Small paint shops and ceramic works spray water-borne paint and glaze by hand. Skilled sprayers are hard to find, and finish varies from shift to shift. They need a six-axis spray painting arm that carries a gun, or now and then a gripper, through a taught path. Booths are narrow, so the arm must spray a part hung in front and then one behind without swinging its base round. The air never holds anything that can ignite.

We build finishing machinery and sell it through dealers. A dealer's fitter must be able to change any motor on the customer's site without drawing new cables through the arm. No axis may drop when power fails. The control cabinet is a separate job.

We make 300 a year, so tooling must pay back at that number. We can't grind gear teeth, and only our gantry router takes work longer than about 800 mm.

| Item | Target or limit |
|---|---|
| Payload | 16 kg, centred 100 mm ahead of the tool face, or 70 mm off its axis at the face |
| Reach to wrist centre | 1,600 mm |
| Top speed | 190°/s on the first two axes, 320°/s on the rest |
| Repeatability | 0.2 mm |
| Mass | at most 145 kg |
| Base with plugs, without leads | at most 480 × 260 mm |
| Plinth | four M12 on 215 × 202 mm; an 8 mm dowel 22 mm inside each, along the 215 side |
| Tool face | ISO 9409-1-40-4-M6 |
| Supply | 220 V single phase, 2.95 kW |
| Services to the forearm | two 8 mm air tubes at 7 bar, one 24-pole line |
| Protection | IP54 |
| Life | 10,000 h at full load, elbow at a mean 60°/s |
| Factory cost without cabinet | €7,500 |

---

**1. What loads the arm**

The payload weighs 157 N. With the arm stretched level it sits 212 mm beyond the wrist centre, and that pose puts the greatest weight moment on J2 and J3. J4 and J5 are worst with the tool turned level across their axes. J1's drive lifts no weight and meets only inertia: 16 kg at 1.8 m is 52 kg m².

**2. Links side by side, so that the forearm can fold through**

With all links in one plane, the forearm strikes the upper arm and the base has to turn. I step each link sideways instead: upper arm 155 mm from the J1 plane, forearm 330, tool axis 430. The folded wrist then passes the arm's hub with about 40 mm.

The step costs no reach. Both links are 700 mm, J2 stands 150 mm ahead of J1, and the elbow stops 13° short of straight. The chord is 1,400 × cos 6.5° = 1,391 mm, and √(1,541² + 430²) gives 1,600 mm. J2 swings 83° each way from upright and J3 turns 334°, so front and rear are both served.

**3. A spring carries part of the shoulder's load**

Level, weight and payload ask about 490 N m of J2; the payload alone is 157 × 1.60 = 251. The chosen cycloidal reducer is rated at 345. A larger drive costs more. A counterweight giving 223 N m at 300 mm would weigh 76 kg and break the mass limit. A spring set can do it.

- The pins sit 156 mm above J2 and 613 mm along the arm. Their distance grows by 157 mm from upright to the end of travel.
- The coil has 7.5 mm wire, 60 mm mean diameter and 24 working turns, and gives about 6.2 N/mm. At the end it pulls 232 × 6.2 = 1,440 N on a 155 mm lever, or 223 N m.
- J2 is left with about 310 N m at most, near mid-swing (estimate).
- An extension spring could fly loose if it broke. Here two yokes and four tie rods squeeze a compression coil when the ends are pulled, and a broken coil stays on its rods.
- In normal travel, shear stress peaks at 1.18 × 8 × 1,440 × 60 / (π × 7.5³) = 615 MPa. The coil is then 248 mm long and goes solid at 26 × 7.5 = 195.

**4. Six reducers, all but the last hollow**

Outside cables would catch paint and foul the fold, so the harness runs through J1 to J5.

| Axis | Overall ratio | Must hold, N m | Motor at 75–80%, N m | Reducer, N m | Top speed |
|---|---|---|---|---|---|
| J1 | 116 | inertia | 222 | 265 | 236°/s |
| J2 | 105 | 310 | 376 | 345 | 217°/s |
| J3 | 100 | 198 | 238 | 217 mean | 357°/s |
| J4 | 80 | 39 | 76 | 51 | 443°/s |
| J5 | 100 | 34 | 48 | 44 | 360°/s |
| J6 | 50 | 11 | 12.8 | 16 | 720°/s |

Loads on J2 to J5 include estimated link weights.

- **J1:** a solid-shaft motor on the axis would block the cables, and one beside the column would widen the base. It hangs inside the base, 60 mm off centre, and drives through 23 and 73 teeth. At 6 rad/s² the payload takes 312 of the 660 N m peak; the rest moves the links.
- **J2:** a hollow-shaft motor sits on the axis, with a 29 mm cable bore.
- **J3:** a second hollow motor would add 2.4 kg at the elbow. An ordinary 1 kW motor above the axis drives by a belt from 28 to 35 teeth. At 6,000 rpm, 320°/s allows no overall ratio above 112.
- **J4:** a belt again. The reducer's crossed-roller bearing alone carries the forearm. The payload puts 157 × 0.75 = 118 N m on it, the forearm adds its own weight, and the bearing takes 260.
- **J5:** a belt needs the motor crosswise. Motor and shaft are 135 mm long and the cheek is 110 across, so the motor lies in the forearm and drives through a bevel pair.
- **J6:** the motor is in line, since no cable goes further.

**5. Castings where the shape is hollow and branched**

Base and shoulder are ductile iron, which holds the stop blocks in narrow rims. Upper arm, forearm root, forearm tube, cheek and wrist body are aluminium A356, because their mass is carried. Die-casting tools for these sizes wouldn't pay back at 300 a year; sand patterns do.

The upper arm could be a hub, tube and elbow bolted together. One 900 mm casting saves two machined joints and goes on the gantry router. Its tube is 118 mm outside with a 6 mm wall. Even 490 N m gives only 490,000 / 56,300 = 9 MPa in bending there, so stiffness and castability govern.

**6. Stops that give way once**

J1 and J2 have steel blocks with soft aluminium slugs. J2's 860 N m peak presses with 8.7 kN at 98.5 mm radius, or 45 MPa on a 14 mm square, and leaves the slug whole. An overrun crushes it by half, and each millimetre of its length then takes about 17 J (estimate). An 18 mm slug would take 310 J, which is the loaded arm at full reach with the tool at 4.4 m/s: only 140°/s on J1 and 158 on J2. At 190°/s they bring 310 × (190/140)² = 570 J and 310 × (190/158)² = 450 J, so J1's slugs are 34 mm long and J2's 27. That leaves J1 145° of travel each way and J2 83°, still enough for full reach. A covered window in the shoulder's collar gives access to the J1 slugs.

**7. Cables that part where the fitter needs them to**

An unbroken loom would have to be pulled out to free the J2 motor or the J3 belt. The lines part at plates behind the J2 motor and in the elbow, and the wrist's lines again in the forearm root. Every connector passes the bores ahead of it. Air and signals end at the forearm root.

**8. Keeping paint out and grease in**

Flat nitrile gaskets lie under every cover but the stop window's, and twelve O-rings seal the reducers and tube joints. Lip seals close the J1 and J5 gear rooms and the tool flange. A membrane breather lets the housings breathe.

**Making**

- Sand castings: draft, cored rooms and machined seats.
- J1 gears: hobbed and case-hardened. Without tooth grinding, each tooth is cut 0.05 mm thin for quench distortion and the pair is run in.
- Sleeves, collar, pulleys, spring cups and yokes: turned.
- Flat caps, junction plates and motor plates: laser-cut.
- Bought: motors with brakes and absolute encoders, reducers, belts, bevel pair, rod ends, seals and connectors.

**Assembly**

1. Bolt the J1 reducer into the base and the shoulder onto it. Add centre gear, gear housing and motor from below.
2. Fit the J2 reducer to the upper arm and bolt the arm to the shoulder. Add cable sleeve, motor and junction plate.
3. Fit the J3 reducer, belt and motor, then the forearm root, and J4 likewise.
4. Build the cheek on the bench, bolt it to the forearm tube, and bolt the tube to its collar from outside.
5. Add wrist body, J6 drive, nose and flange.
6. Assemble the spring in a press and pin it with the arm upright, where the pins are closest. Clip the harness and close the covers.

**Check against the brief**

- Payload: the drives hold it, by the table above. Tilting loads on the main bearings are to be tested. J4's could reach about 310 N m at J3's peak torque (estimate), over its 260, so with the arm stretched the controller limits acceleration until J3 needs no more than 320 N m, which puts about 310 × 320/395 = 251 on the bearing. That isn't enough while J1 swings: at 6 rad/s² the payload adds 16 × 6 × 1.8 × 0.75 = 130 N m sideways, and √(251² + 130²) = 283 is over 260 again. The controller must limit both accelerations together.
- Reach: met, 1,600 mm.
- Speed: met with the arm and wrist drawn in; the tightest are J3 at 357 and J5 at 360°/s. To be tested at full reach: by the estimate the slugs' 34 × 17 = 578 J and 27 × 17 = 459 J only just cover the arm's own 570 and 450 J at 190°/s on J1 and J2. Weight adds (490 − 223) × 13.5 / 98.5 = 37 J on J2, and a drive still pushing at its peak adds 660 × 17 / 98.5 = 114 J on J1 and 860 × 13.5 / 98.5 = 118 J on J2. The slugs must be lengthened to about 42 and 40 mm, which leaves J1 about 140° each way; the shoulder's lugs must be cut back by J2's extra 13 mm, so that it keeps the 83° that full reach needs. A crush test must show that the slugs take the sum and don't buckle. Until then the controller holds the tool to 4.4 m/s, and 4.4 / 1.8 leaves J1 about 140°/s, 4.4 / 1.6 leaves J2 about 158 and 4.4 / 0.91 leaves J3 about 277. After the test the cap rises to 3.32 × 1.8 = 6.0 m/s round J1 and 3.32 × 1.6 = 5.3 m/s round J2; J3's 320°/s needs 5.59 × 0.91 = 5.1.
- Repeatability: to be tested. Pilots and diamond pins locate the joints. J1's gears alone can lose 0.1 / 45.6 / 36.57 × 1,800 = 0.11 mm when the motion reverses.
- Mass: met, 128 kg.
- Base: met, 419 × 230 mm with plugs.
- Plinth and tool face: met, with 14 mm holes for M12 on 215 × 202 mm and 8 mm dowel holes 22 mm inside them; four M6 and a 6 mm pin hole on a 40 mm circle.
- Supply: not shown. The motors' ratings add up to 3.45 kW, and the controller caps their sum at 2.95. Losses in motors and drivers and 24 V × 4 A = 96 W come on top, so the cap must be lowered by these once the cabinet's losses are worked out.
- Services: met, with two 8 mm tubes on 10 bar unions and one 24-pole line. Hoses from the root to the gun run outside and limit how far J4 and J6 may turn.
- IP54: to be tested.
- Life: met by calculation for J3, the hardest-worked reducer. 198 N m exceeds its 153 N m life rating, yet 10,000 × (153/198)³ × 2,000/800 = 11,500 h. The other drives, the belts and the spring are to be tested.
- No drop on power failure: met by the brakes. With the spring broken, J2's brake still holds 651 N m against 490. Those of J3 to J6 hold 413, 132, 83 and 21 against 198, 39, 34 and 11. A torn J3 or J4 belt would release its axis, because the brake sits on the motor. With a reducer efficiency of 75% (estimate), J3's peak torque pulls its belt with 395 / 80 / 0.75 / 0.0279 = 236 N, and its brake with 4.13 / 0.0223 = 185 N; J4's belt gets 133 and 104 N. Both are ordered to break at no less than 1,000 N, over four times the greatest pull. The handbook has them renewed every 5,000 h and keeps people from under the arm.
- Front and rear spraying: met, with 83° on J2 each way and about 40 mm between folded wrist and hub.
- Motor change: to be tested. J1's is fitted from below, so the arm may have to come off its plinth; whether motor and pinion, 129 + 65 = 194 mm tall, pass the 260 mm high opening behind the connector plate instead must be tried. J2's, J3's and J4's take their brakes along. The handbook therefore has the upper arm set 5° behind upright and the forearm left hanging, in a sling if a motor is dead; weight then turns neither J3 nor J4. In that pose an M8 × 25 screw of class 12.9, from the arm's kit, goes through a lug on the hub into the shoulder's front stop lug and locks J2. Even with the forearm level and the payload on, it bears no more than 198 + (490 − 198) × sin 5° = 223 N m, or 2.35 kN at 95 mm radius. Across the 6 mm gap between the lugs that bends it with 14 N m, or 530 MPa, about half its yield strength. The handbook has it turned in by hand only, since a key could crack the hub's lug across that gap, and taken out before the drives are switched on, since J2's peak torque would break it.
- Cost: not costed. The one-piece upper arm, the spring in place of a larger J2 drive, sand patterns and catalogue drives serve it, but quotes must be summed against the €7,500 before release.
- Other weak spots: only the controller limits J3 to J6, so the cabinet must make those limits safety-rated. A full J1 overrun may stretch the stop's screws, and renewing them means lifting the shoulder off; if the crush test stretches them, they must be made larger.

design.py (build123d, millimetres) builds the pieces and their assembly, and ends with product, the parts list, where each made piece names the folder of its shop programs. Its other words: bodies: what moves as one, the first standing still; joins: how the copies of a body hold; joints: a tree, each at 0 in the pose drawn; loops: pins that close a linkage; couples: gears, screws, belts and cables; springs: their two ends; cables: drawn only; order: each copy with the way it comes from, and how far; show: about six seconds of the product at work; stands: false if it is held, hung or bolted down; mounted: what a wall, door or bench holds; yearly: how many are made in a year; spec: the ratings, loads, sizes and flows of such a product; drives: what moves each axis; tools: tool points with their payload; tolerances: datums, sizes and fits that matter, by piece. Part 1 of 5:

FILE: design.py
"""Six-axis spraying arm, 16 kg at 1,600 mm. It faces -x; each link lies beside the last, toward +y."""
import math
from functools import cache
from typing import NamedTuple

from build123d import *


# ---- Axes and pose
J2_AHEAD, J2_HIGH = 150, 565
UPPER_ARM, FOREARM = 700, 700
ARM_Y, FOREARM_Y, WRIST_OFFSET = 155, 330, 100  # middle planes of the two arms; J4 line to J6 line
LEAN, RISE = 30, 29  # upper arm back from upright, forearm above level
DRAFT = 1.2
GASKET, SQUEEZED = 1, 0.8
PLAY = 0.03  # off a spigot in an H7 seat
BOND = 0.1  # of epoxy, on the diameter
RELIEF = 0.5  # beyond a spigot, so that only its pilot and the joint's face bear
CORD, GLAND = 1.5, (2, 1.15)  # of the O-rings; width and depth of their room
SLIDING = 0.01  # of a keyed bore on a motor's shaft
BIG_DOWEL, SMALL_DOWEL, DOWEL_FIT = (5, 10), (3, 8), 0.02  # one clocks each reducer's case and output
BIG_GAUGE, SMALL_GAUGE = 4, 3  # a hole on each side of a joint takes the zeroing gauge

# ---- Base
FOOT_FRONT, BASE_REAR, FOOT_HALF, FOOT_T, FOOT_CORNER = -120, 265, 115, 20, 12
COLUMN_R, COLUMN_TOP, COLUMN_LEDGE, BASE_WALL = 104, 414, 16, 6
BOX_HALF, BOX_TOP, BOX_EDGE, BOX_WALL, BOX_BLEND = 82, 332, 6, 10, 14
FLARE_R, FLARE_TOP, GUSSET, APRON_HALF, APRON_T = 26, 58, (-65, 92), 89, 34  # each gusset runs from x on the foot's edge toward y abreast of J1
ANCHOR_X, ANCHOR_Y, DOWEL_X, ANCHOR_PAD_T = (-105, 110), 101, (-83, 88), 30
ANCHOR_PAD = (66, 123)
PAD_X, PAD_Z, PAD_PITCH, PAD_W, PAD_Y = (-55, 216), 244, 54, 27, 106
BADGE_X, BADGE_Z, BADGE_W, BADGE_H, BADGE_Y = -6, 363, 38, 30, 106
RIVET_X, RIVET_Z = (165, 256), (90, 138)
HATCH_HALF, HATCH_Z, HATCH_RIM = 58, (44, 304), 17  # opening in the rear wall
FLOOR_SUNK, FLOOR_REAR, FLOOR_HALF, FLOOR_RIM = 7, 125, 56, 10  # opening under the column

# ---- Shoulder: origin on J2, abreast of J1
DRUM_R, DRUM_Y, DRUM_WALL = 88.5, (-80, 90), 7
COLLAR_R, COLLAR_Z, COLLAR_INNER = 118, (407 - J2_HIGH, 445 - J2_HIGH), 110
WEDGE_FAR, WEDGE_SLOPE, WEDGE_TOE, HEEL_FLARE = 64, 30, (203, -126), 18
POST_Y, POST_FOOT, POST_HEAD, LOWER_PIN = (26, 51), 35, 15, 156
EYE_Y, EYE_SEAT, EYE_BOSS, EYE_THREAD = -32, 92, 30, 22
PLUG_Y, PLUG_ANGLE, PLUG_D, PLUG_SEAT = 32, 167, 38, 92
LUG_R, LUG_SPAN, LUG_RAMP = 103, (20, 51), 8  # the stop lugs: their crest, in degrees under level, and the ramp at each end
LUG_Y, LUG_FACE_Y, LUG_BLEND = (54, 64, 86), 73, 10  # foot and crest of the flank, and the far side; the upper ramp ends where the stop's square face begins
BULKHEAD_Y = (37, 55)
WINDOW_ANGLE, WINDOW_W, WINDOW_COVER, WINDOW_SCREW = 60, 44, (19, 33, 2), (15, 16)  # in the collar's far side; its cover: half angle, height, thickness; its screws: angle, height
FLANGE_R, FLANGE_TIP, FLANGE_TIP_R, FLANGE_T, FLANGE_RIM = 87, 125, 36, 5, 17
HOOD_HALF, HOOD_STEP, HOOD_NOSE, HOOD_DEPTH, HOOD_EDGE, HOOD_WALL = 57, 65, 138, 150, 11, 4

# ---- Upper arm, one casting: hub from J2, elbow housing from J3, z along the arm
HUB_Y, HUB_CREASE, HUB_R, HUB_END_R = (91, 224), 146, 87.5, 62
SOCKET_R, HUB_SOCKET, ELBOW_SOCKET, SOCKET_WALL = 68, 146, -113, 8
ARM_TUBE_D, ARM_TUBE_WALL = 118, 6
CAP_D, CAP_T, CAP_OPENING, CAP_PCD = 104, 4, 84, 94
ELBOW_R, ELBOW_Y, ELBOW_FLARE, ELBOW_RING_R, ELBOW_WALL = 67, (62, 256), (206, 240), 88, 6
HUMP_HALF, HUMP_TOP, HUMP_CORNER, HUMP_END = 56, 113, 12, (208, 232)
LID_T, LID_EDGE, LID_WALL, LID_NOTCH, POCKET_CORNER = 23, 6, 5, 12, 5.5
LID_SCREWS = ((47, 103), (52, 34), (50, -32))
UPPER_PIN, PIN_BOSS, SPRING_Y, BALL_W = -87, 34, 59, 16
NIPPLE_ANGLE, NIPPLE_Y, NIPPLE_SEAT, NIPPLE_RIM = 140, 226, 75, (26, 80)
NIPPLE_THREAD_L, GREASE_WAY, NIPPLE_SEAL_Y, DRAIN_R = 10.5, 5, 218.5, (82, 76)  # the drain lies opposite: its mouth and its plug
DOG_ANGLES, DOG_R, DOG_Y, DOG_HOLES_R = (224, 238, 256), 107, (92, 101), (90.5, 97)  # lug for the zeroing gauge and the locking screw
LOCK_R, LOCK_ANGLES = 95, (226, 231)  # of the locking screw's thread in the shoulder's front lug, and of its hole in the hub's; they meet with J2 5 degrees behind upright

# ---- Forearm root: origin where J3 meets J4, the forearm along -x
ROOT_NOSE, ROOT_REAR, ROOT_FACE, ROOT_CAP_Y, ROOT_WALL = -161, 96, -73, 64, 5.5
ROOT_ROWS = (  # x, near side, far side, bottom, top, fullness above, fullness below
    (ROOT_NOSE, -56, 56, -56, 56, 2, 2), (-151, -56.5, 56.5, -57, 57, 2, 2), (-141, -58, 58, -60, 59, 2, 2), (-131, -60, 60, -66, 63, 2, 2), (-121, -61.5, 62, -70.5, 68.5, 2.05, 2),
    (-109, -63, 63.5, -71.5, 78, 2.2, 2.05), (-95, -65, 64.5, -71.5, 88.5, 2.4, 2.1), (-78, -67, 65, -71.5, 94, 2.6, 2.15), *[(x, -68, 65, -71, 96, 2.7, 2.2) for x in (-56, -31, -6, 19)],
    (44, -67.5, 65, -70.5, 95.5, 2.7, 2.2), (70, -66.5, 65, -69.5, 95, 2.7, 2.2), (ROOT_REAR, -65, 65, -68, 94, 2.7, 2.2))
PORT_FACE, BREATHER_PORT, BLIND_PORT = -76, (-101, 4), (-101, 31)
PORT_BOSSES = ((BREATHER_PORT, 31, 13), (BLIND_PORT, 22, 10))  # place, diameter of the face, slope of the cone
TOP_PORTS, NUB_D = [(-85, side * 40, 93) for side in (-1, 1)], 22
NOSE_RING, FORE_COLLAR_D, FORE_COLLAR_L = (111, 22), 110, 16  # the rear ring is the flange of the J4 reducer
FORE_TUBE_D, FORE_TUBE_WALL = 94, 4

# ---- Wrist cheek: origin where J4 meets J5. Wrist body: origin where J5 meets J6, the flange toward -z
CHEEK_R, CHEEK_RIM, CHEEK_FACE = 55, 64, 34
BEVEL_ANGLE, BEVEL_CENTRE = 36, (3, -33)
WRIST_CAP_R, WRIST_CAP_T, WRIST_CAP_SCREW_R, WRIST_CAP_SPREAD, WRIST_CAP_OPENING = 35, 2, 32.5, 106, 54
BODY_HALF, BODY_Y, BODY_BOTTOM, BODY_DOME, BODY_CORNER, BODY_WALL = 41, (-42, 40), -75, 12, 26, 4.5
NECK_R, NECK_RIM_R, BODY_LID_T, BODY_LID_EDGE, BODY_LID_NOTCH = 40, 47.5, 8, 5, 8
NECK_LUG = (8, 12, 48.5)
NOSE_D, FLANGE_FACE, TOOL_D, TOOL_T, TOOL_NOTCH = 54, -112, 50, 12, (240, 3, 1.5)  # the zeroing notch: angle, width, depth

# ---- Ways of building
X, Y, Z = Vector(1, 0, 0), Vector(0, 1, 0), Vector(0, 0, 1)
ADD, CUT, KEEP = Mode.ADD, Mode.SUBTRACT, Mode.INTERSECT
SLOPE = math.tan(math.radians(DRAFT))
THREADS = {3: (0.5, 2.5, 3.4, 5.5), 4: (0.7, 3.3, 4.5, 7), 5: (0.8, 4.2, 5.5, 8.5), 6: (1, 5, 6.6, 10), 8: (1.25, 6.8, 9, 13),
           10: (1.5, 8.5, 11, 16), 12: (1.75, 10.2, 13.5, 18)}  # pitch, tap drill, clearance hole, cap head


def polar(r, angle, centre=(0, 0)):
    return centre[0] + r * math.cos(math.radians(angle)), centre[1] + r * math.sin(math.radians(angle))


def ring(pcd, count, start=0, centre=(0, 0)):
    return tuple(polar(pcd / 2, start + 360 * k / count, centre) for k in range(count))


def paired(points):
    return [(side * a, b) for a, b in points for side in (1, -1)]


def across(axis, at):
    """The plane square to an axis. Sketches on it read (y, z), (x, z) or (x, y)."""
    return Plane.YZ.offset(at) if axis == X else Plane.XZ.offset(-at) if axis == Y else Plane.XY.offset(at)


def facing(at, way, x=None):
    return Plane(Vector(at), x_dir=x, z_dir=way).location


def up(z):
    return Pos(0, 0, z)


def spots(axis, at, points=((0, 0),)):
    return [across(axis, at).from_local_coords(p) for p in points]


def outline(*corners):
    """A face through corners (x, y), or (x, y, radius) where they are rounded."""
    points, runs = [Vector(c[0], c[1]) for c in corners], []
    for k, corner in enumerate(corners):
        here = points[k]
        back, on = (points[k - 1] - here).normalized(), (points[(k + 1) % len(points)] - here).normalized()
        if len(corner) == 2:
            runs.append([here])
            continue
        half, r = math.acos(back.dot(on)) / 2, corner[2]
        runs.append([here + back * (r / math.tan(half)), here + (back + on).normalized() * (r / math.sin(half) - r), here + on * (r / math.tan(half))])
    return joined(runs)


def wrapped(*circles):
    """A face whose edge runs anticlockwise round circles (x, y, radius); a negative radius is a hollow."""
    def tangent(a, b):
        way = math.atan2(b[1] - a[1], b[0] - a[0])
        return math.degrees(way - math.acos((a[2] - b[2]) / math.dist(a[:2], b[:2])))
    runs = []
    for k, c in enumerate(circles):
        first, last = tangent(circles[k - 1], c), tangent(c, circles[(k + 1) % len(circles)])
        sweep = (last - first) % 360 - 360 * (c[2] < 0)
        runs.append([Vector(polar(c[2], first + sweep * f, c)) for f in ((0, 0.5, 1) if c[2] else (0,))])
    return joined(runs)


def joined(runs):
    edges = []
    for run, then in zip(runs, runs[1:] + runs[:1]):
        edges += [Edge.make_three_point_arc(*run)] if len(run) == 3 else []
        edges += [Edge.make_line(run[-1], then[0])] if (run[-1] - then[0]).length > 1e-6 else []
    face = Face(Wire(edges))
    return face if face.normal_at().Z > 0 else -face


def oblong(x0, x1, y0, y1, r=0):
    return outline(*[(x, y, r) if r else (x, y) for x, y in ((x0, y0), (x1, y0), (x1, y1), (x0, y1))])


def disc(d, centre=(0, 0)):
    return Pos(*centre) * Face(Wire.make_circle(d / 2))


def pull(face, axis, start, end, mode=ADD, taper=0):
    """Extrudes a sketch along an axis, from one station to another."""
    face, way = across(axis, start) * face, axis if end > start else -axis
    extrude(face if face.normal_at().dot(way) > 0 else -face, amount=abs(end - start), mode=mode, taper=taper)


def spun(profile, axis=Z, at=(0, 0, 0), mode=ADD):
    """Revolves a half section of (radius, station) corners about an axis through a point."""
    radial = Z if axis != Z and axis != -Z else X
    radial = X if abs(axis.dot(radial)) > 0.999 else (radial - axis * axis.dot(radial)).normalized()
    revolve(Plane(at, x_dir=radial, z_dir=radial.cross(axis)) * outline(*profile), Axis(at, axis), mode=mode)


def rod(d, start, end, axis=Z, at=(0, 0, 0), mode=ADD):
    spun([(0, start), (d / 2, start), (d / 2, end), (0, end)], axis, at, mode)


def blend(builder, r):
    """Fillets the edges where the last feature meets the rest."""
    fillet(builder.edges(Select.NEW), r)


class Holes(NamedTuple):
    mouths: list
    out: Vector  # the way out of the metal
    d: float
    depth: float
    kind: str = "plain"  # or "tapped" (blind), "through" (tapped right through), "fit" (H7)
    sink: tuple = (0, 0)  # counterbore: diameter, depth
    lead: float = 0  # chamfer at the mouth
    fine: float = 0  # pitch, if it isn't coarse

    @property
    def thread(self):
        """Pitch and tap drill."""
        return (self.fine, self.d - self.fine) if self.fine else THREADS[self.d][:2]

    @property
    def drilled(self):
        return self.depth + 2.5 * self.thread[0] if self.kind == "tapped" else self.depth


def tapped(mouths, out, m, depth):
    return Holes(mouths, out, m, depth, "tapped")


def clear(mouths, out, m, depth, sunk=0):
    return Holes(mouths, out, THREADS[m][2], depth, sink=(math.ceil(THREADS[m][3] + 0.5), sunk) if sunk else (0, 0))


def seat(mouths, out, d, depth, lead=0.5):
    return Holes(mouths, out, d, depth, "fit", lead=lead)


def port(mouths, out, thread, depth):
    return Holes(mouths, out, thread[0], depth, "through", fine=thread[1])


def gauge(mouth, out, d):
    return seat([Vector(mouth)], out, d, d, 0)


def gland(mouths, out, d):
    """A step for an O-ring at the mouth of a seat."""
    return Holes(mouths, out, d + 2 * GLAND[0], GLAND[1])


def tight(d):
    """A shaft that is pressed into an H7 seat: larger by twice the tolerances of H7 and h6."""
    return d + (0.07 if d <= 30 else 0.08 if d <= 50 else 0.1)


def drill(*patterns):
    for holes in patterns:
        r, (sink_d, sunk) = holes.d / 2, holes.sink
        mouth = [(sink_d / 2, 0), (sink_d / 2, -sunk), (r, -sunk)] if sunk else [(r + holes.lead, 0), (r, -holes.lead)] if holes.lead else [(r, 0)]
        core = holes.thread[1] / 2 if holes.kind == "tapped" else 0
        tip = [(core, -holes.depth), (core, -holes.drilled)] if core else []
        tool = Solid.revolve(Plane.XZ * outline((0, 0), *mouth, (r, -holes.depth), *tip, (0, -holes.drilled)), 360, Axis.Z)
        with Locations(*[Plane(p, z_dir=holes.out) for p in holes.mouths]):
            add(tool, mode=CUT)


# ---- The outsides of the castings
def crowned(half, low, high, edge=0):
    """A section across the parting whose top falls away to both sides by the draft."""
    corner = (high, edge) if edge else (high,)
    return outline((-half, low), (half, low), (half, *corner), (0, high + half * SLOPE), (-half, *corner))


def pad_outline(x):
    return wrapped(*[(x, PAD_Z + way * PAD_PITCH / 2, PAD_W / 2) for way in (1, -1)])


@cache
def base_skin():
    with BuildPart() as base:
        rod(2 * COLUMN_R, 0, COLUMN_TOP)
        pull(crowned(BOX_HALF, 0, BOX_TOP, BOX_EDGE), X, 0, BASE_REAR)
        fillet([e for e in base.edges() if abs(math.hypot(e.center().X, e.center().Y) - COLUMN_R) < 0.1 and e.center().X > 50 and 100 < e.center().Z < BOX_TOP + 5], BOX_BLEND)
        pull(crowned(FOOT_HALF, 0, FOOT_T), X, FOOT_FRONT, BASE_REAR)
        blend(base, 5)
        for side in (1, -1):
            pull(oblong(*ANCHOR_PAD, 0, ANCHOR_PAD_T), Y, side * (BOX_HALF - 2), side * FOOT_HALF)
        with BuildPart():  # the apron at the front sweeps up into the column, and ends in two gussets
            spun([(0, 0), (2 * COLUMN_R, 0), (2 * COLUMN_R, ANCHOR_PAD_T), (COLUMN_R - 0.5, ANCHOR_PAD_T, FLARE_R), (COLUMN_R - 0.5, FLARE_TOP), (0, FLARE_TOP)])
            pull(oblong(FOOT_FRONT, 0, -APRON_HALF, APRON_HALF), Z, 0, APRON_T)
            half = [(FOOT_FRONT, FOOT_HALF), (GUSSET[0], FOOT_HALF), (0, GUSSET[1])]
            pull(outline(*half, *[(x, -y) for x, y in half[::-1]]), Z, 0, FLARE_TOP, KEEP)
        pull(oblong(FOOT_FRONT, BASE_REAR, -FOOT_HALF, FOOT_HALF, FOOT_CORNER), Z, 0, COLUMN_TOP, KEEP)
        for x in PAD_X:  # pads for hose brackets
            for side in (1, -1):
                pull(pad_outline(x), Y, side * PAD_Y, side * (BOX_HALF - 6), taper=-4)
                blend(base, 5)
        pull(oblong(BADGE_X - BADGE_W / 2, BADGE_X + BADGE_W / 2, BADGE_Z - BADGE_H / 2, BADGE_Z + BADGE_H / 2, 4), Y, -BADGE_Y, 10 - COLUMN_R, taper=-8)
        blend(base, 1.5)
    return base.part


def wedge_outline(inset=0):
    """The shoulder seen along J2: the drum, and the wedge that runs down from it to the collar."""
    x, z = polar(DRUM_R, -90 - WEDGE_SLOPE)
    heel = x + (z - WEDGE_TOE[1]) / math.tan(math.radians(WEDGE_SLOPE))
    face = wrapped((0, 0, DRUM_R), (heel, WEDGE_TOE[1], 0), (*WEDGE_TOE, 0))
    return Face(face.outer_wire().offset_2d(-inset, kind=Kind.INTERSECTION)) if inset else face


def flange_outline(inset=0):
    return wrapped((0, 0, FLANGE_R - inset), (FLANGE_TIP, 0, FLANGE_TIP_R - inset))


def sector(r0, r1, first, last):
    middle = (first + last) / 2
    return joined([[Vector(polar(r1, a)) for a in (first, middle, last)], [Vector(polar(r0, a)) for a in (last, middle, first)]])


def front_lug():
    """A ridge that rises out of the drum by a blended flank and two ramps."""
    (foot, crest, far), (first, last), inner, drum = LUG_Y, (180 + a for a in LUG_SPAN), DRUM_R - 12, HUB_R - 0.5
    with BuildPart() as lug:
        spun([(inner, foot - 12), (drum, foot - 12), (drum, foot, LUG_BLEND), (LUG_R, crest, 2), (LUG_R, far, 1.5), (inner, far)], Y)
        ramps = [(Vector(polar(drum, a + way * LUG_RAMP)), Vector(polar(LUG_R, a))) for a, way in ((first, -1), (last, 1))]
        (a, b), (d, c) = [[tuple(low + (high - low) * k)[:2] for k in (-0.5, 2)] for low, high in ramps]
        pull(outline(a, b, c, d, (0, 0)), Y, 0, far + 1, KEEP)
        pull(sector(inner - 1, LUG_R + 1, 180, first), Y, LUG_FACE_Y, far + 1, CUT)
    return lug.part


def post_outline():
    return wrapped((0, LOWER_PIN, POST_HEAD), (-POST_FOOT, DRUM_R - 14, 0), (POST_FOOT, DRUM_R - 14, 0))


PLUG_WAY = spots(Y, 0, [polar(1, PLUG_ANGLE)])[0]


@cache
def shoulder_skin():
    low, high = COLLAR_Z
    with BuildPart() as shoulder:
        pull(wedge_outline(), Y, 0, DRUM_Y[0], taper=1)
        pull(wedge_outline(), Y, 0, WEDGE_FAR, taper=1)
        flare = polar(COLLAR_R, HEEL_FLARE, (COLLAR_R - 3, high - 3))  # the wedge's heel flows out of the collar's rim
        spun([(COLLAR_R - 3, low), (flare[0], low), flare, (COLLAR_R - 3, high - 3)], Z, (J2_AHEAD, 0, 0), CUT)
        spun([(0, 0), (DRUM_R - 0.3, 0), (DRUM_R - 1.3, WEDGE_FAR), (HUB_R - 0.5, DRUM_Y[1]), (0, DRUM_Y[1])], Y)
        spun([(0, low), (COLLAR_R, low), (COLLAR_R, high - 1, 3), (COLLAR_R - 30, high + 1), (0, high + 1)], Z, (J2_AHEAD, 0, 0))
        with BuildPart() as post:
            pull(post_outline(), Y, *POST_Y, taper=DRAFT)
            fillet(post.faces().sort_by(Axis.Y)[0].edges().sort_by(Axis.Z)[1:], 3)
        blend(shoulder, 5)
        add(front_lug())
        pull(sector(DRUM_R - 8, LUG_R, -LUG_SPAN[1], -LUG_SPAN[0]), Y, WEDGE_FAR - 2, LUG_Y[2])
        spun([(0, 70), (EYE_BOSS / 2 + 10, 70), (EYE_BOSS / 2, EYE_SEAT), (0, EYE_SEAT)], Z, (0, EYE_Y, 0))
        blend(shoulder, 5)
        spun([(0, 76), (PLUG_D / 2 + 6, 76), (PLUG_D / 2, PLUG_SEAT + 3, 1.5), (0, PLUG_SEAT + 3)], PLUG_WAY, (0, PLUG_Y, 0))
        blend(shoulder, 4)
    return shoulder.part


def hood_outline(inset=0):
    """The motor's square, and the nose over its plugs."""
    half, r = HOOD_HALF - inset, HOOD_EDGE + 5 - inset
    upper = [(HOOD_NOSE - inset, 20 - inset, r + 2), (HOOD_STEP + 2 - inset, 33 - inset, 7 + inset), (HOOD_STEP - inset, half, r), (-half, half, r)]
    return outline(*[(x, -z, radius) for x, z, radius in upper[::-1]], *upper)


@cache
def hood_skin(inset=0):
    """Origin on the shoulder's face."""
    with BuildPart() as hood:
        pull(hood_outline(inset), Y, 0, inset - HOOD_DEPTH, taper=DRAFT)
        fillet(hood.edges().group_by(Axis.Y)[0], HOOD_EDGE - inset)
    return hood.part


@cache
def hub_skin():
    with BuildPart() as hub:
        near, far = HUB_Y[0] - 12, HUB_Y[1] + 20  # drawn longer, so that the blend runs out
        spun([(0, near), (HUB_R, near), (HUB_R, HUB_CREASE, 20), (HUB_R + (HUB_END_R - HUB_R) * (far - HUB_CREASE) / (HUB_Y[1] - HUB_CREASE), far), (0, far)], Y)
        rod(2 * SOCKET_R, 0, HUB_SOCKET, Z, (0, ARM_Y, 0))
        blend(hub, 10)
        rod(4 * HUB_SOCKET, *HUB_Y, Y, mode=KEEP)
        rod(2 * SOCKET_R, 0, HUB_SOCKET, Z, (0, ARM_Y, 0))
        first, knee, last = DOG_ANGLES
        pull(outline(polar(HUB_R - 6, first), polar(DOG_R, first), (*polar(DOG_R - 3, knee), 30), polar(HUB_R - 3, last)), Y, *DOG_Y)
    return hub.part


def elbow_outline(inset=0):
    """The drum round J3 and the hump over the motor."""
    r, blend = HUMP_CORNER - inset, 30
    waist = math.sqrt((ELBOW_R + blend + 0.05) ** 2 - (HUMP_HALF + blend) ** 2)
    right = [(HUMP_HALF + blend, waist, -blend - inset), (HUMP_HALF - HUMP_CORNER, HUMP_TOP - HUMP_CORNER - 1, r)]
    return wrapped((0, 0, ELBOW_R - inset), *right, (0, HUMP_TOP - 40, 40 - inset), *[(-x, z, radius) for x, z, radius in right[::-1]])


def hump_end(inset=0):
    """What the hump's sloping end leaves standing, seen along x."""
    y0, y1 = (y - 1.15 * inset for y in HUMP_END)
    return outline((0, -ELBOW_R - 1), (y1, -ELBOW_R - 1), (y1, ELBOW_R + 2), (y0 - 4, HUMP_TOP + 7), (0, HUMP_TOP + 7))


NIPPLE_WAY = spots(Y, 0, [polar(1, NIPPLE_ANGLE)])[0]


@cache
def elbow_skin():
    with BuildPart() as elbow:
        pull(elbow_outline(), Y, ELBOW_Y[0], HUMP_END[1] + 2)
        with BuildPart(mode=KEEP):
            for side in (1, -1):
                pull(hump_end(), X, 0, side * (ELBOW_R + 1), taper=DRAFT)
        fillet([e for e in elbow.edges() if e.bounding_box().min.Y > HUMP_END[0] - 8 and e.bounding_box().min.Z > ELBOW_R + 1 and e.bounding_box().size.X + abs(e.center().X) > 0.1], 5)
        spun([(0, ELBOW_SOCKET), (SOCKET_R, ELBOW_SOCKET), (SOCKET_R, -66), (ELBOW_R - 1.5, 0), (0, 0)], Z, (0, ARM_Y, 0))
        blend(elbow, 8)
        pull(oblong(-PIN_BOSS / 2, PIN_BOSS / 2, UPPER_PIN - PIN_BOSS / 2, UPPER_PIN + PIN_BOSS / 2 - 1, 11), Y, SPRING_Y + BALL_W / 2, ARM_Y - SOCKET_R + 8, taper=-5)
        blend(elbow, 3)
        spun([(0, ELBOW_FLARE[0] - 12), (ELBOW_R - 0.3, ELBOW_FLARE[0] - 12), (ELBOW_R - 0.3, ELBOW_FLARE[0], 30), (ELBOW_RING_R, ELBOW_FLARE[1], 12), (ELBOW_RING_R, ELBOW_Y[1]), (0, ELBOW_Y[1])], Y)
        rim, top = NIPPLE_RIM[0] / 2, NIPPLE_RIM[1]
        spun([(0, top - 14), (rim + 12, top - 14), (rim, top), (0, top)], NIPPLE_WAY, Y * NIPPLE_Y)
    return elbow.part


@cache
def arm_skin():
    """Origin on J2. The rims of the two sockets slope a little, for draft."""
    top, r = UPPER_ARM + ELBOW_SOCKET, ARM_TUBE_D / 2
    with BuildPart() as arm:
        add(hub_skin())
        add(up(UPPER_ARM) * elbow_skin())
        spun([(0, HUB_SOCKET), (SOCKET_R, HUB_SOCKET), (r, HUB_SOCKET + 1, 3), (r, top - 1, 3), (SOCKET_R, top), (0, top)], Z, Y * ARM_Y)
    return arm.part


def root_section(x, near, far, bottom, top, above, below, inset=0):
    """A full oval across the forearm root, widest on the J4 line."""
    points = []
    for k in range(32):
        c, s = polar(1, 11.25 * k)
        n = above if s > 0 else below
        r = (abs(c) ** n + abs(s) ** n) ** (-1 / n)
        points.append((x, (near + far) / 2 + ((far - near) / 2 - inset) * r * c, ((top if s > 0 else -bottom) - inset) * r * s))
    return Face(Wire(Edge.make_spline(points, periodic=True, parameters=list(range(33)))))


@cache
def root_skin():
    with BuildPart() as root:
        loft([root_section(*row) for row in ROOT_ROWS])
        with BuildPart():
            for at, d, slope in PORT_BOSSES:
                pull(disc(d, at), Y, PORT_FACE, -40, taper=-slope)
            spun([(0, ROOT_FACE), (ELBOW_RING_R - 1, ROOT_FACE), (ELBOW_RING_R - 1, ROOT_FACE + 12, 4), (48, -26), (0, -26)], Y)
        blend(root, 3)
        spun([(0, 20), (CAP_D / 2 + 3, 20), (CAP_D / 2, ROOT_CAP_Y + 2), (0, ROOT_CAP_Y + 2)], Y)
        for x, y, z in TOP_PORTS:
            spun([(0, 50), (NUB_D / 2 + 2, 50), (NUB_D / 2, z), (0, z)], Z, (x, y, 0))
            blend(root, 4)
    return root.part


BEVEL = Plane((*BEVEL_CENTRE, 0), x_dir=(*polar(1, -BEVEL_ANGLE), 0), z_dir=(*polar(1, -90 - BEVEL_ANGLE), 0))


@cache
def cheek_skin():
    mitre = Plane((0, 0, 0), z_dir=(1, -1, 0))
    with BuildPart() as cheek:
        with BuildPart():
            rod(2 * CHEEK_R, -CHEEK_R - 5, CHEEK_RIM, X)
            split(bisect_by=mitre, keep=Keep.TOP)
        with BuildPart():
            spun([(0, -CHEEK_R - 5), (CHEEK_R, -CHEEK_R - 5), (CHEEK_R, CHEEK_FACE), (0, CHEEK_FACE)], Y)
            split(bisect_by=mitre, keep=Keep.BOTTOM)
        split(bisect_by=BEVEL, keep=Keep.BOTTOM)
        fillet(cheek.faces().filter_by(BEVEL)[0].edges(), 6)
    return cheek.part


def body_section(inset=0, half=False):
    """The wrist body across J6: a full near side, a flat far side."""
    w, near, far = BODY_HALF - inset, BODY_Y[0] + inset, BODY_Y[1]
    right = [(0, near), (w, near + w * SLOPE, BODY_CORNER - inset), (w, far)]
    return outline(*right, (0, far)) if half else outline(*right, *[(-c[0], *c[1:]) for c in right[:0:-1]])


@cache
def body_skin():
    neck = CHEEK_FACE + 1 - WRIST_OFFSET
    with BuildPart() as body:
        pull(body_section(), Z, BODY_BOTTOM, BODY_DOME)
        revolve(across(Z, BODY_DOME) * body_section(half=True), Axis((0, 0, BODY_DOME), -Y), 180)
        spun([(0, neck), (NECK_RIM_R, neck), (NECK_RIM_R, neck + 4), (NECK_R, neck + 7), (NECK_R, -12), (0, -12)], Y)
        blend(body, 5)
        for side in (1, -1):
            pull(oblong(neck, neck + NECK_LUG[1], -NECK_LUG[2], 4 - NECK_R), X, 0, side * NECK_LUG[0] / 2, taper=DRAFT)
    return body.part


# ---- Where each link stands
SHOULDER_AT = Pos(-J2_AHEAD, 0, J2_HIGH)
HOOD_AT = SHOULDER_AT * Rot(0, WEDGE_SLOPE, 0) * Pos(0, DRUM_Y[0] - SQUEEZED, 0)
HUB_AT = SHOULDER_AT * Rot(0, LEAN, 0)
ELBOW_AT = HUB_AT * Pos(0, 0, UPPER_ARM)
ROOT_AT = ELBOW_AT * Rot(0, RISE - LEAN, 0) * Pos(0, FOREARM_Y, 0)
CHEEK_AT = ROOT_AT * Pos(-FOREARM, 0, 0)
BODY_AT = CHEEK_AT * Pos(0, WRIST_OFFSET, 0)

class Servo(NamedTuple):
    """Origin on the flange, shaft toward +z, plugs and key toward +x."""
    square: float
    pilot: float
    pcd: float
    m: int
    flange: float
    shaft: float
    shaft_l: float
    key: float
    length: float
    plug: float
    bore: float = 0  # of a hollow shaft

    def corners(self, centre=(0, 0)):
        return ring(self.pcd, 4, 45, centre)

    @property
    def holes(self):
        return clear(spots(Z, -self.flange, self.corners()), -Z, self.m, self.flange)

    @property
    def key_top(self):
        return self.shaft / 2 + 0.4 * self.key

    @property
    def joints(self):
        """Where the brake and the encoder begin."""
        return -round(0.58 * self.length), -round(0.82 * self.length)

    def socket(self, k, rear=False):
        """The front or rear face of the power plug (0) or the encoder plug (1)."""
        return Vector(self.square / 2 + self.plug / 2, (1 - 2 * k) * self.square / 9, self.joints[k] - 2 - 0.12 * self.length * rear)


SERVO_HOLLOW = Servo(100, 70, 115, 6, 10, 45, 44, 10, 180, 14, 36)
SERVO_750 = Servo(80, 70, 90, 5, 8, 19, 35, 6, 129, 14)
SERVO_1000 = SERVO_750._replace(shaft_l=25, length=142)
SERVO_200 = Servo(60, 50, 70, 4, 6.5, 11, 30, 4, 105, 9)
SERVO_400 = SERVO_200._replace(shaft=14, key=5, length=125)
SERVO_100 = Servo(40, 30, 46, 3, 5, 8, 25, 3, 88, 5)
PILOT_L = 2.5


class Reducer(NamedTuple):
    """Origin on the flange's seat, output toward +z."""
    flange: tuple  # diameter, thickness, bolt circle, screws, thread
    pilot: float
    depth: float
    upper: float
    out_z: float
    out: tuple  # diameter, bolt circle, screws, thread, spigot
    bore: float
    shaft: float
    end: tuple = ()  # input end: diameter, depth under the seat, bolt circle, thread
    foot: tuple = ()  # tapped holes in the underside: places, thread
    carrier: float = 0  # a cycloidal carrier runs right through, this wide
    groove: float = 0  # in the output's face, outside its screws: bore of the O-ring
    dowel: tuple = SMALL_DOWEL
    clock: float = 0  # the angle of the output's dowel
    sunk: float = 0  # of the flange's screws

    def rim(self, axis, at):
        return spots(axis, at, ring(self.flange[2], self.flange[3]))

    def face(self, axis, at):
        return spots(axis, at, ring(self.out[1], self.out[2], 180 / self.out[2]))

    def hub(self, at):
        return spots(Z, at, ring(self.end[2], 6))

    def pin(self, output):
        """Where the dowel of the case, or of the output, passes the joint's face."""
        return Vector(*polar(self.out[1] / 2, self.clock), self.out_z) if output else Vector(polar(self.flange[2] / 2, 180 + 180 / self.flange[3]))

    def pin_hole(self, output):
        return Holes([self.pin(output)], Z if output else -Z, self.dowel[0] + 0.02, self.dowel[1] / 2 + 1)

    def pin_seat(self, place, output=False):
        """The dowel's seat in the link that has the reducer at this place."""
        mouth = (place * Pos(self.pin(output))).position
        return seat([mouth], Plane(place).z_dir * (-1 if output else 1), self.dowel[0], self.dowel[1] / 2 + 1, 0)

    @property
    def flange_holes(self):
        return clear(self.rim(Z, self.flange[1]), Z, self.flange[4], self.flange[1], self.sunk)

    @property
    def out_holes(self):
        return Holes(self.face(Z, self.out_z), Z, self.out[3], 2.25 * self.out[3], "through")

    @property
    def end_holes(self):
        return Holes(self.hub(-self.end[1]), -Z, self.end[3], 2 * self.end[3], "through")

    @property
    def foot_holes(self):
        return Holes(spots(Z, -self.depth, self.foot[0]), -Z, self.foot[1], 2.4 * self.foot[1], "through")


SPIGOT_L, SADDLE_ANGLES, PLATE_ANGLES = 3, (72, 155, 205, 288), (97, 130, 230, 263)
HUB_CLIP, J2_BACK = (21.5, 28), 15  # the harness clip on the back wall of the J2 case; that wall
J1 = Reducer((182, 11, 166, 12, 6), 150, 26, 150, 19, (132, 100, 12, 8, 60), 42, 50, (58, 33, 50, 4), (ring(136, 6)[1:], 6), 118, groove=122, dowel=BIG_DOWEL, clock=90)
J2 = Reducer((159, 12, 146, 16, 6), 133, 30, 133, 36, (118, 96, 12, 8, 70), 36, 58, foot=((HUB_CLIP,), 6), carrier=118, dowel=BIG_DOWEL, clock=45)
J3 = Reducer((142, 12, 131, 12, 5), 114, 28, 118, 22, (96, 70, 12, 6, 46), 36, 42, (47, 36, 41.5, 3), (tuple(polar(42, a) for a in SADDLE_ANGLES), 5), groove=84, dowel=BIG_DOWEL)
J4 = Reducer((*NOSE_RING, 100, 12, 4), 88, 36, 0, 23, (76, 57, 12, 4, 40), 29, 35, (42, 44, 35.5, 3), (tuple(polar(36, a) for a in SADDLE_ANGLES), 4), groove=66, sunk=4.5)
J5 = Reducer((95, 8, 84, 12, 3), 74, 5, 70, 37, (62, 46, 8, 4, 30), 21, 26, (31, 8, 26, 3), groove=54, sunk=3)
J6 = Reducer((72, 7, 63, 8, 3), 54, 14, 47, 22, (42, 33, 8, 3, 20), 0, 24, foot=(SERVO_100.corners(), 3))
J5_END_SUNK = 3  # the input's end lies so far in the back of the case
J1_SUN = (66, -20, -12)  # the gear on the input that drives the cranks
J1_BOLTS = [p for p in ring(J1.out[1], J1.out[2], 15) if abs(p[0]) < 40]  # the cranks take the other places
J1_CARRIER_HOLES = clear(spots(Z, -J1.depth, J1_BOLTS), -Z, J1.out[3], J1.depth + J1.out_z, 12)
J1_VENT = (55, 0)  # grease that is pumped in from below comes out here, inside the output's O-ring; a tenth is drawn off again, as room to swell
J2_BOLTS = ring(J2.out[1], J2.out[2])
J2_CARRIER_HOLES = Holes(spots(Z, J2.out_z, J2_BOLTS), Z, J2.out[3], 18, "through")

# ---- Layout of the joints
# J1
J1_FACE = COLUMN_TOP + J1.out_z
MODULE, PINION_TEETH, WHEEL_TEETH, WHEEL_T, WHEEL_RECESS, WHEEL_HUB, BACKLASH = 1.25, 23, 73, 12, 3, (66, 26), 0.05
J1_OFFSET = MODULE * (PINION_TEETH + WHEEL_TEETH) / 2  # the motor's flat stands a millimetre clear of the cable guard
J1_MOTOR_Z, GEARBOX_D, GEARBOX_ROOM, GEARBOX_FLOOR = 308, 176, 120, 24
GEARBOX_BOSS_R, GEARBOX_BULGE_R, GEARBOX_FLANGE_T, GEARBOX_RIM = 9, 26, 10, 4  # round each screw, and round the pinion; the rim is the pilot
GEARBOX_H, GEARBOX_FOOT_T, GEARBOX_EAR = COLUMN_TOP - J1.depth - J1_MOTOR_Z, 12, 6.5  # the foot's ears reach under the roof of the box
PINION_LIFT, PINION_HUB_D, PINION_HUB_L, PINION_NECK_D, PINION_L, PINION_FACE = 4, 35, 34, 24, 61, 14
SEALS = {"Sleeve seal": (38, 52, 7), "Pinion seal": (PINION_HUB_D, 47, 7), "Bevel pinion seal": (35, 42, 4), "Bevel sleeve seal": (18, 24, 4), "Flange seal": (40, 47, 4)}
# Stops: J1 meets its pad at 146 degrees, J2 at 85 from upright. The drives' peak torque, 9 kN there, leaves the slug whole.
# Crushed to half its length it takes 17 J a millimetre. The loaded arm at full reach and 190 degrees a second brings 570 J on J1 and 450 J on J2.
STOP_R, STOP_W, STOP_H, STOP_FOOT, STOP_PLAY = 98.5, 14, 17, 14, 0.1
STOP_PAD_T, HUB_STOP_IN = 3, 2


class Foot(NamedTuple):
    """Of a stop block. With its screws, of class 12.9, it bears the crushed slug's force."""
    width: float
    angles: tuple  # of the screws
    m: int
    screw_l: float
    slug_l: float
    meet: float  # angle from the middle of the tooth to the middle of slug and pad

    @property
    def gap(self):
        """Half the length of slug and pad."""
        return (self.slug_l + STOP_PAD_T) / 2

    @property
    def screws(self):
        return [polar(STOP_R, a) for a in self.angles]

    @property
    def holes(self):
        return clear(spots(Z, 0, self.screws), Z, self.m, STOP_FOOT, self.m + 0.5)

    @property
    def thread_l(self):
        return self.screw_l + self.holes.sink[1] + 1.5 - STOP_FOOT


J1_FOOT, J2_FOOT = Foot(STOP_W, (-19, -11, 11, 19), 6, 16, 34, 17), Foot(20, (-11, 11), 8, 25, 27, 15)  # long on the column's narrow rim; wide in the arm's aluminium
# J3 and J4: 5M belts
BELT_PITCH, BELT_W, PULLEY_T, PULLEY_RECESS, PITCH_LINE, GROOVE = 5, 12, 14, 7, 0.57, (3.3, 2.2)
PLATE_T, SLOT_W, SLOT_SLACK, SLOT_TAUT, PRY_D = 8, 5.8, 4, 2, 6
SADDLE_END, PLATE_WASHERS = 21.5, {5: (5.3, 15, 2), 4: (4.3, 12, 1.6)}  # the saddle ends short of the motor's screws; thick washers bridge the slots


def pitch_radius(teeth):
    return teeth * BELT_PITCH / (2 * math.pi)


class Stage(NamedTuple):
    """A belt stage. Its motor plate slides on a saddle, which is screwed to the back of the reducer."""
    servo: Servo
    unit: Reducer
    motor_teeth: int
    teeth: int
    belt_teeth: int
    pulley_l: float
    saddle: tuple  # height, outer and inner radius
    plate_half: float
    plate_r: float

    @property
    def offset(self):
        """Distance between the two axes."""
        rest, step = BELT_PITCH * (self.belt_teeth - (self.teeth + self.motor_teeth) / 2), BELT_PITCH * (self.teeth - self.motor_teeth) / math.pi
        return round((rest + math.sqrt(rest ** 2 - 2 * step ** 2)) / 4, 2)

    @property
    def start(self):
        """From the motor's flange to the teeth."""
        return PLATE_T + self.saddle[0] + self.unit.depth - self.unit.end[1] + PULLEY_RECESS - self.pulley_l

    @property
    def hub_l(self):
        return min(8, self.start - 4)

    @property
    def bolt_r(self):
        return math.hypot(*self.unit.foot[0][0])

    @property
    def posts(self):
        return [polar(self.bolt_r, a) for a in PLATE_ANGLES]


J3_STAGE = Stage(SERVO_1000, J3, 28, 35, 56, 19, (21, 50, 32), 41, 50.5)
J4_STAGE = Stage(SERVO_400, J4, 20, 32, 46, 38, (50, 43, 29), 31, 46)
J3_SEAT = ELBOW_FLARE[1] + 4
J3_FACE = J3_SEAT + J3.out_z - FOREARM_Y
J4_FACE = ROOT_NOSE - J4.out_z
ROOT_FLOOR, SPOT_FACE, ROOT_RING_L = 12, 1.5, 18
# The forearm's tube is cast with a flange at each end. The flanges and their screws lie sunk in skirts of the collar and the cheek
TUBE_FLANGE, TUBE_PCD, SKIRT = (105.5, 5), 100, (106, 8)  # diameter and thickness; bore and depth
COLLAR_HUB_D, REGISTER, COLLAR_RING = 80, 90, (109, 0.5)  # the pilots of the two ends; of the ring over the collar's screws: diameter and slit
COLLAR_FACE, CHEEK_JOINT = FORE_COLLAR_L - GASKET, CHEEK_RIM - SKIRT[1]
COLLAR_FLOOR = COLLAR_FACE - SKIRT[1]
# J5 and J6
J5_SEAT, J5_MOTOR_X, CHEEK_WALL = 25, 52, 10
BEVEL_MODULE, BEVEL_TEETH, BEVEL_FACE = 1, (40, 32), 4
BEVEL_FLOOR, BARREL, BEVEL_PLUGS = (-3, 3), (45, 11, 36, 15.5), ((0, 18), (0, -18))  # the closed grease room; round the pinion: outside and its end, bore and its end
J5_FACE = J5_SEAT + J5.out_z - WRIST_OFFSET
BODY_FLOOR, LOOP_ROOM_D, NOSE_PLATE_T, NOSE_GAP = 9.5, 66, 6, 1
J6_SEAT = BODY_BOTTOM + NOSE_PLATE_T + J6.flange[1]
TOOL_L = J6_SEAT - J6.out_z - FLANGE_FACE
# Cable sleeves: head, length of head, tube, bore, length. Each is pressed in from its joint's face, down to a ledge; the guard stands still and leads the harness past the J1 motor
SLEEVES = {"J1": (J1.out[4], 12, 38, 34, 129), "J3": (J3.out[4], 7, 34, 31, 88), "J4": (J4.out[4], 8, 28, 25.5, 126), "J5": (J5.out[4], 4, 18, 15.5, 73), "guard": (44, 10, 38, 34, 145)}
SLEEVE_SEAT = {joint: SPIGOT_L + RELIEF + head_l for joint, (_, head_l, *_) in SLEEVES.items()}
J2_SLEEVE, J2_JOURNAL = (34, 29, 274), (32, 10.5)  # through reducer and motor: outside, bore, length; both ends are turned down, the rear one for so long
J2_BUSH, J2_BUSH_PLAY, J2_BUSH_PCD = (66, 6), 0.2, 54
# Where each reducer stands in the links that it joins
J1_IN_SHOULDER, J2_IN_BOTH = Pos(J2_AHEAD, 0, COLUMN_TOP - J2_HIGH), facing(Y * HUB_Y[0], -Y, X)
J3_IN_ELBOW, J3_IN_ROOT, J4_IN_ROOT = facing(Y * J3_SEAT, Y, Z), facing(Y * (J3_SEAT - FOREARM_Y), Y, Z), facing(X * ROOT_NOSE, -X, Z)
J5_IN_CHEEK, J5_IN_BODY, J6_IN_BODY = facing(Y * J5_SEAT, Y, X), facing(Y * (J5_SEAT - WRIST_OFFSET), Y, X), facing(Z * J6_SEAT, -Z, Y)
# Balance spring. It pulls as a draw-bar spring: each rod end has a yoke, whose two tie rods run through the coil to a cup in its far end, so that the coil is squeezed.
# At 6.2 N a mm it pulls with 465 N upright, 635 N as drawn and 1,440 N at the end of J2, where it takes 223 N m off the drive.
# Its shear stress runs from 200 to 615 MPa; shot-peened chrome-silicon wire bears that range for ten million swings from upright to the stop
WIRE_D, COIL_D, COIL_TURNS, FREE_L = 7.5, 60, 24, 480  # and a closed turn at each end
CUP_D, CUP_BORE, CUP_L, CUP_RIM, CUP_CROWN = 50.5, 46, 104, 3, 12  # the cups guide the coil from inside; they meet after the J2 slug is crushed and before the coil goes solid
YOKE_D, YOKE_T, YOKE_DOME, YOKE_STEM, YOKE_SET = 44, 24, (22, 8), (18, 82), (29, 41)  # dome and stem: diameter and length; from each pin to its yoke
TIE_D, TIE_L, TIE_PCD, TIE_SEAT, TIE_SCREW, TIE_BUSH, BUSH_FIT = 10, 282, 30, (10.2, 7), (5, 16), (10.06, 12), 0.04
PIN_D, PIN_PLAY, PIN_SEAT, PIN_HEAD, PIN_GROOVE = 12, 0.02, 22, (16, 5), (10, 15, 19.5)  # the groove for a set screw: diameter, and its ends from the seat's mouth
# Connector plate: y and z of each lead's socket
PANEL_T = 3
POWER_SOCKET, ENCODER_SOCKET, SIGNAL_SOCKET, AIR_SOCKETS, EARTH_STUD = (27, 80), (-29, 72), (-20, 122), ((32, 128), (32, 158)), (-44, 152)
POWER_D, ENCODER_D, SIGNAL_D, SOCKET_INSIDE, SOCKET_OUTSIDE, PLUG_LENGTH = 40, 32, 20, 12, 16, 30  # three sizes, so that no plug fits a wrong socket
UNION, UNION_L, LOW_UNION_L, PLUG_THREAD = (16, 1), (14, 20), (30, 4), (12, 1.5)  # of the air unions: thread, lengths inside and outside; of the screw plugs
BOARD_AT, BOARD_SIZE, BOARD_T, BOARD_HOLES, BOARD_PLUGS_Y, STANDOFF_L = (0, 215), (70, 44), 1.6, ((30, 17), (30, -17)), 16, 12
BATTERY_AT, BATTERY_SIZE, BATTERY_EARS = (0, 272), (56, 32, 17), 34
# Harness clips: the bundle in base and shoulder, in the arm hub, and the wrist's three couplings in the forearm root
TRUNK_D, BRANCH_D, COUPLING, CLEAT_PCD, CLEAT_REACH = 28, 25, (18.6, 60), 24, 30
CLIPS = {6: (15, 2, 9, 6.4), 5: (12, 1.5, 7.5, 5.3), 4: (9, 1, 6.5, 4.3)}  # by screw: width of the band, thickness of its legs, from screw to bundle, hole
CLIP_LINING, CLIP_POST_L, WASHER = 2.8, 40, (6.4, 12, 1.6)
BASE_CLIP, EARTH_SCREW, SHOULDER_CLIP, ROOT_CLIP = (150, 23), (215, -52), (112, -55), (0, 7)
# A clip on a pillar behind the J5 motor ends the twist of J4, and one in the wrist body that of J5: bundle, screw, place
FORE_CLIP, WRIST_CLIP, PILLAR, CABLE_BUSH = (11, 5, (0, 35)), (9, 4, (31, 14, -26)), (8, 120, 8), (10, 12, CHEEK_WALL)  # the pillar: across flats, length, stud
# Junction plates, behind the J2 motor and in the elbow, where every line parts: the place and turn of each connector, and the places of the air unions
JUNCTION_T, POWER_BLOCK, SIGNAL_BLOCK, BLOCK_L, BLOCK_PLAY = 2, (14, 10), (26, 7), 22, 0.2  # each passes a cable sleeve
JUNCTIONS = ({"J3": (74, -10, 90), "J4": (89, -10, 90), "J5": (74, 10, 90), "J6": (89, 10, 90), "encoders": (110, -6, 0), "signal": (110, 6, 0)},
             {"J4": (-29, -30, 0), "J5": (-11, -30, 0), "J6": (7, -30, 0), "encoders": (-17, -43, 0), "signal": (13, -43, 0)})
JUNCTION_UNIONS = (((46, 35.5), (46, -35.5)), ((-38, 14), (-38, -9)))
ELBOW_JUNCTION_Y, ELBOW_JUNCTION_SCREWS = 136, ((-55, 12), (-55, -12))


def keyed(servo, start, end, play=0.0, mode=ADD):
    """The motor's shaft with its parallel key, or the bore that takes them."""
    rod(servo.shaft + play, start, end, mode=mode)
    pull(oblong(0, servo.key_top + 10 * play, -(servo.key + play) / 2, (servo.key + play) / 2), Z, start, end, mode)


def servo_section(servo):
    return outline(*ring((servo.square - 0.6) / math.cos(math.pi / 8), 8, 22.5))


def servo_plug(servo, k):
    at, half = servo.socket(k), 0.085 * servo.square
    pull(oblong(servo.square / 2 - 4, at.X + servo.plug / 2, at.Y - half, at.Y + half, 1), Z, at.Z, servo.socket(k, True).Z)

@cache
def make_servo_stator(servo):
    with BuildPart() as stator:
        pull(oblong(*[side * servo.square / 2 for side in (-1, 1, -1, 1)], servo.square / 10), Z, 0, -servo.flange)
        pull(servo_section(servo), Z, -servo.flange, servo.joints[0])
        rod(servo.pilot - PLAY, 0, PILOT_L)
        rod(servo.shaft + 1, PILOT_L, servo.joints[0], mode=CUT)
        rod(0.55 * servo.square + 1, -servo.flange - 6, servo.joints[0] + 6, mode=CUT)
        drill(servo.holes)
    return stator.part


@cache
def make_servo_rotor(servo):
    with BuildPart() as rotor:
        rod(servo.shaft, servo.shaft_l, servo.joints[1] - 4)
        keyed(servo, 7, servo.shaft_l - 4)
        rod(0.55 * servo.square, -servo.flange - 6.5, servo.joints[0] + 6.5)
        if servo.bore:
            rod(servo.bore, servo.shaft_l, -servo.length, mode=CUT)
        if servo == SERVO_750:
            drill(SHAFT_END)
    return rotor.part


SHAFT_END = Holes([Vector(0, 0, SERVO_750.shaft_l)], Z, 5, 16, "through")


@cache
def make_servo_brake(servo):
    with BuildPart() as brake:
        pull(servo_section(servo), Z, *servo.joints)
        servo_plug(servo, 0)
        rod(servo.shaft + 1, *servo.joints, mode=CUT)
    return brake.part


@cache
def make_servo_encoder(servo):
    r = servo.square / 2 - 1
    with BuildPart() as encoder:
        spun([(0, servo.joints[1]), (r, servo.joints[1]), (r, -servo.length, servo.square / 8), (0, -servo.length)])
        servo_plug(servo, 1)
        rod(servo.shaft + 1, servo.joints[1], servo.joints[1] - 4.5, mode=CUT)
        if servo.bore:
            rod(servo.bore, servo.joints[1], -servo.length, mode=CUT)
            drill(J2_MOTOR_REAR)
    return encoder.part


J2_BUSH_SCREWS = ring(J2_BUSH_PCD, 4, 45)
J2_MOTOR_REAR = Holes(spots(Z, -SERVO_HOLLOW.length, J2_BUSH_SCREWS), -Z, 4, 8, "through")


@cache
def make_reducer_case(unit):
    (d, t, *_), pilot, upper, top = unit.flange, (unit.pilot - PLAY) / 2, (unit.upper - PLAY) / 2, unit.out_z - 1
    crown = [(d / 2, t), (upper, t), (upper, top - 0.8), (upper - 0.8, top)] if unit.upper else [(d / 2, top)]
    with BuildPart() as case:
        spun([(0, -unit.depth), (pilot - 0.8, -unit.depth), (pilot, 0.8 - unit.depth), (pilot, 0), (d / 2, 0), *crown, (0, top)])
        rod(unit.out[0] + 0.9, 2, top, mode=CUT)
        rod(max(unit.shaft, unit.carrier) + 0.9, J2_BACK * (unit == J2) - unit.depth, top, mode=CUT)
        drill(unit.flange_holes, unit.pin_hole(False), *[unit.foot_holes] if unit.foot else [])
        if unit == J2:
            rod(J2_JOURNAL[0] + BOND, -unit.depth, 0, mode=CUT)
        if unit == J3:  # the grease way, from the elbow's plug to its drain
            rod(GREASE_WAY, -pilot - 1, pilot + 1, Vector(polar(1, 90 - NIPPLE_ANGLE)), Z * (NIPPLE_Y - J3_SEAT), CUT)
        if unit == J5:
            rod(unit.end[0] + 0.9, -unit.depth, J5_END_SUNK - unit.depth, mode=CUT)
        if unit == J6:
            rod(SERVO_100.pilot, -unit.depth, 3 - unit.depth, mode=CUT)
    return case.part


@cache
def make_reducer_output(unit):
    r, spigot, tip = unit.out[0] / 2, (unit.out[4] - PLAY) / 2, unit.out_z + SPIGOT_L
    with BuildPart() as output:
        spun([(0, 2.3), (r, 2.3), (r, unit.out_z - 0.5), (r - 0.5, unit.out_z), (spigot, unit.out_z), (spigot, tip - 0.5), (spigot - 0.5, tip), (0, tip)])
        if unit.carrier:
            rod(unit.carrier, (J2_BACK + 0.5) * (unit == J2) - unit.depth, 2.3)
        rod(unit.shaft + 0.9, -unit.depth, tip if unit == J2 else unit.out_z - 7.5, mode=CUT)
        if unit.bore:
            rod(unit.bore, 0, tip, mode=CUT)
        if unit.groove:
            spun([(unit.groove / 2 + dr, unit.out_z - dz) for dr, dz in ((0, 0), (GLAND[0], 0), GLAND, (0, GLAND[1]))], mode=CUT)
        if unit == J1:
            rod(J1_SUN[0] + 0.9, J1_SUN[1] - 0.3, J1_SUN[2] + 0.3, mode=CUT)
            rod(4, -unit.depth, unit.out_z, Z, (*J1_VENT, 0), CUT)
        drill({J1.flange: J1_CARRIER_HOLES, J2.flange: J2_CARRIER_HOLES}.get(unit.flange, unit.out_holes), unit.pin_hole(True))
    return output.part


@cache
def make_reducer_input(unit):
    with BuildPart() as shaft:
        rod(unit.shaft, -unit.end[1], unit.out_z - 8)
        rod(unit.end[0] - PLAY, -unit.end[1], J5_END_SUNK * (unit == J5) - unit.depth - 0.4)
        if unit == J1:
            rod(*J1_SUN)
        rod(unit.bore, -unit.end[1], unit.out_z, mode=CUT)
        drill(unit.end_holes)
    return shaft.part


def make_j2_input_shaft():
    """Origin on the motor's flange. It runs in the unit's own bearings; these, its eccentrics and the discs are left off."""
    start, end = BULKHEAD_Y[1] - BULKHEAD_Y[0], HUB_Y[0] - BULKHEAD_Y[0] + J2.depth - J2_BACK - 0.2
    with BuildPart() as shaft:
        rod(J2.shaft, start, end)
        rod(J2.bore, start, end, mode=CUT)
        keyed(SERVO_HOLLOW, start, SERVO_HOLLOW.shaft_l, SLIDING, CUT)
    return shaft.part


def set_screw_hole(servo, z, hub_d):
    return Holes([Vector(0, hub_d / 2, z)], Y, 4, hub_d / 2 - servo.shaft / 2 + 1, "through")


J6_SET_SCREW = set_screw_hole(SERVO_100, 10, J6.shaft)


def make_j6_wave_generator():
    """Origin on the motor's flange."""
    with BuildPart() as hub:
        rod(J6.shaft, 4, J6.depth + J6.out_z - 8)
        keyed(SERVO_100, 4, SERVO_100.shaft_l, SLIDING, CUT)
        drill(J6_SET_SCREW)
    return hub.part


def groove_points(teeth):
    """One 5M groove on +x: mouth, flank, bottom, flank, mouth."""
    r, half = pitch_radius(teeth) - PITCH_LINE, GROOVE[0] / 2
    mouth, centre = math.sqrt(r * r - half * half), r - GROOVE[1] + half
    return [(mouth, -half), (centre, -half), (centre - half, 0), (centre, half), (mouth, half)]


def pulley_outline(teeth):
    r, runs = pitch_radius(teeth) - PITCH_LINE, []
    for k in range(teeth):
        a, b = ([Vector(p).rotate(Axis.Z, 360 * n / teeth) for p in groove_points(teeth)] for n in (k, k + 1))
        runs += [a[1:4], [a[4], Vector(polar(r, 360 * (k + 0.5) / teeth)), b[0]]]
    return joined(runs)


def pulley_set_screw(stage):
    return set_screw_hole(stage.servo, stage.start - (1 + stage.hub_l) / 2, stage.servo.shaft + 13)


@cache
def make_motor_pulley(stage):
    """Its one flange is on the motor's side, so that it slides into the belt; the other pulley guides the belt's far edge."""
    start = stage.start
    with BuildPart() as pulley:
        pull(pulley_outline(stage.motor_teeth), Z, start, start + PULLEY_T)
        rod(2 * pitch_radius(stage.motor_teeth) + 5, start - 1, start)
        rod(stage.servo.shaft + 13, start - 1 - stage.hub_l, start - 1)
        keyed(stage.servo, 0, start + PULLEY_T, SLIDING, CUT)
        drill(pulley_set_screw(stage))
    return pulley.part


@cache
def make_belt(stage):
    """Round the reducer's pulley at the origin and the motor's on +x; its teeth are left off."""
    wheels = [(0, 0, pitch_radius(stage.teeth)), (stage.offset, 0, pitch_radius(stage.motor_teeth))]
    with BuildPart() as belt:
        pull(wrapped(*[(x, y, r + 1.1) for x, y, r in wheels]), Z, -BELT_W / 2, BELT_W / 2)
        pull(wrapped(*[(x, y, r - PITCH_LINE) for x, y, r in wheels]), Z, -BELT_W / 2, BELT_W / 2, CUT)
    return belt.part


def flank(module, teeth, backlash, foot, steps=4):
    """Radius and half angle in degrees up one involute flank, from the radius foot to the tip."""
    pressure, pitch = math.radians(20), module * teeth / 2
    base = pitch * math.cos(pressure)
    half = (math.pi * module / 2 - backlash) / (2 * pitch) + math.tan(pressure) - pressure
    first = max(base, foot)
    radii = [foot] * (foot < base) + [first + (pitch + module - first) * (k / steps) ** 1.4 for k in range(steps + 1)]
    return [(r, math.degrees(half - math.tan(a := math.acos(min(base / r, 1))) + a)) for r in radii]


def bevel_cone(teeth, mate):
    """Place of a point on the back cone, by its radius in the equal spur gear; and the toe's share of the heel."""
    cone, angle = BEVEL_MODULE * math.hypot(teeth, mate) / 2, math.atan2(teeth, mate)
    def place(r, half=0, scale=1.0):
        radius, z = r * math.cos(angle), cone / math.cos(angle) - r * math.sin(angle)
        return Vector(*polar(radius, half / math.cos(angle)), z) * scale
    return place, cone * math.tan(angle), 1 - BEVEL_FACE / cone


def bevel_teeth(teeth, mate, phase):
    place, pitch, toe = bevel_cone(teeth, mate)
    side = flank(BEVEL_MODULE, 2 * pitch / BEVEL_MODULE, 0.12, pitch - 1.5 * BEVEL_MODULE, 3)
    corners = [(r, -a) for r, a in side] + side[::-1]
    normal = place(pitch).normalized()
    ends = [Wire.make_polygon([p * (place(pitch).length * scale / p.dot(normal)) for p in (place(r, a) for r, a in corners)]) for scale in (0.99, toe + 0.01)]
    with PolarLocations(0, teeth, phase):
        add(Solid.make_loft(ends, ruled=True))


def bevel_root(teeth, mate):
    place, pitch, toe = bevel_cone(teeth, mate)
    return [(p.X, p.Z) for p in (place(pitch - 1.25 * BEVEL_MODULE, 0, scale) for scale in (toe, 1))]


BEVEL_WEB = (J5_SEAT - J5.end[1] - 3, J5_SEAT - J5.end[1])
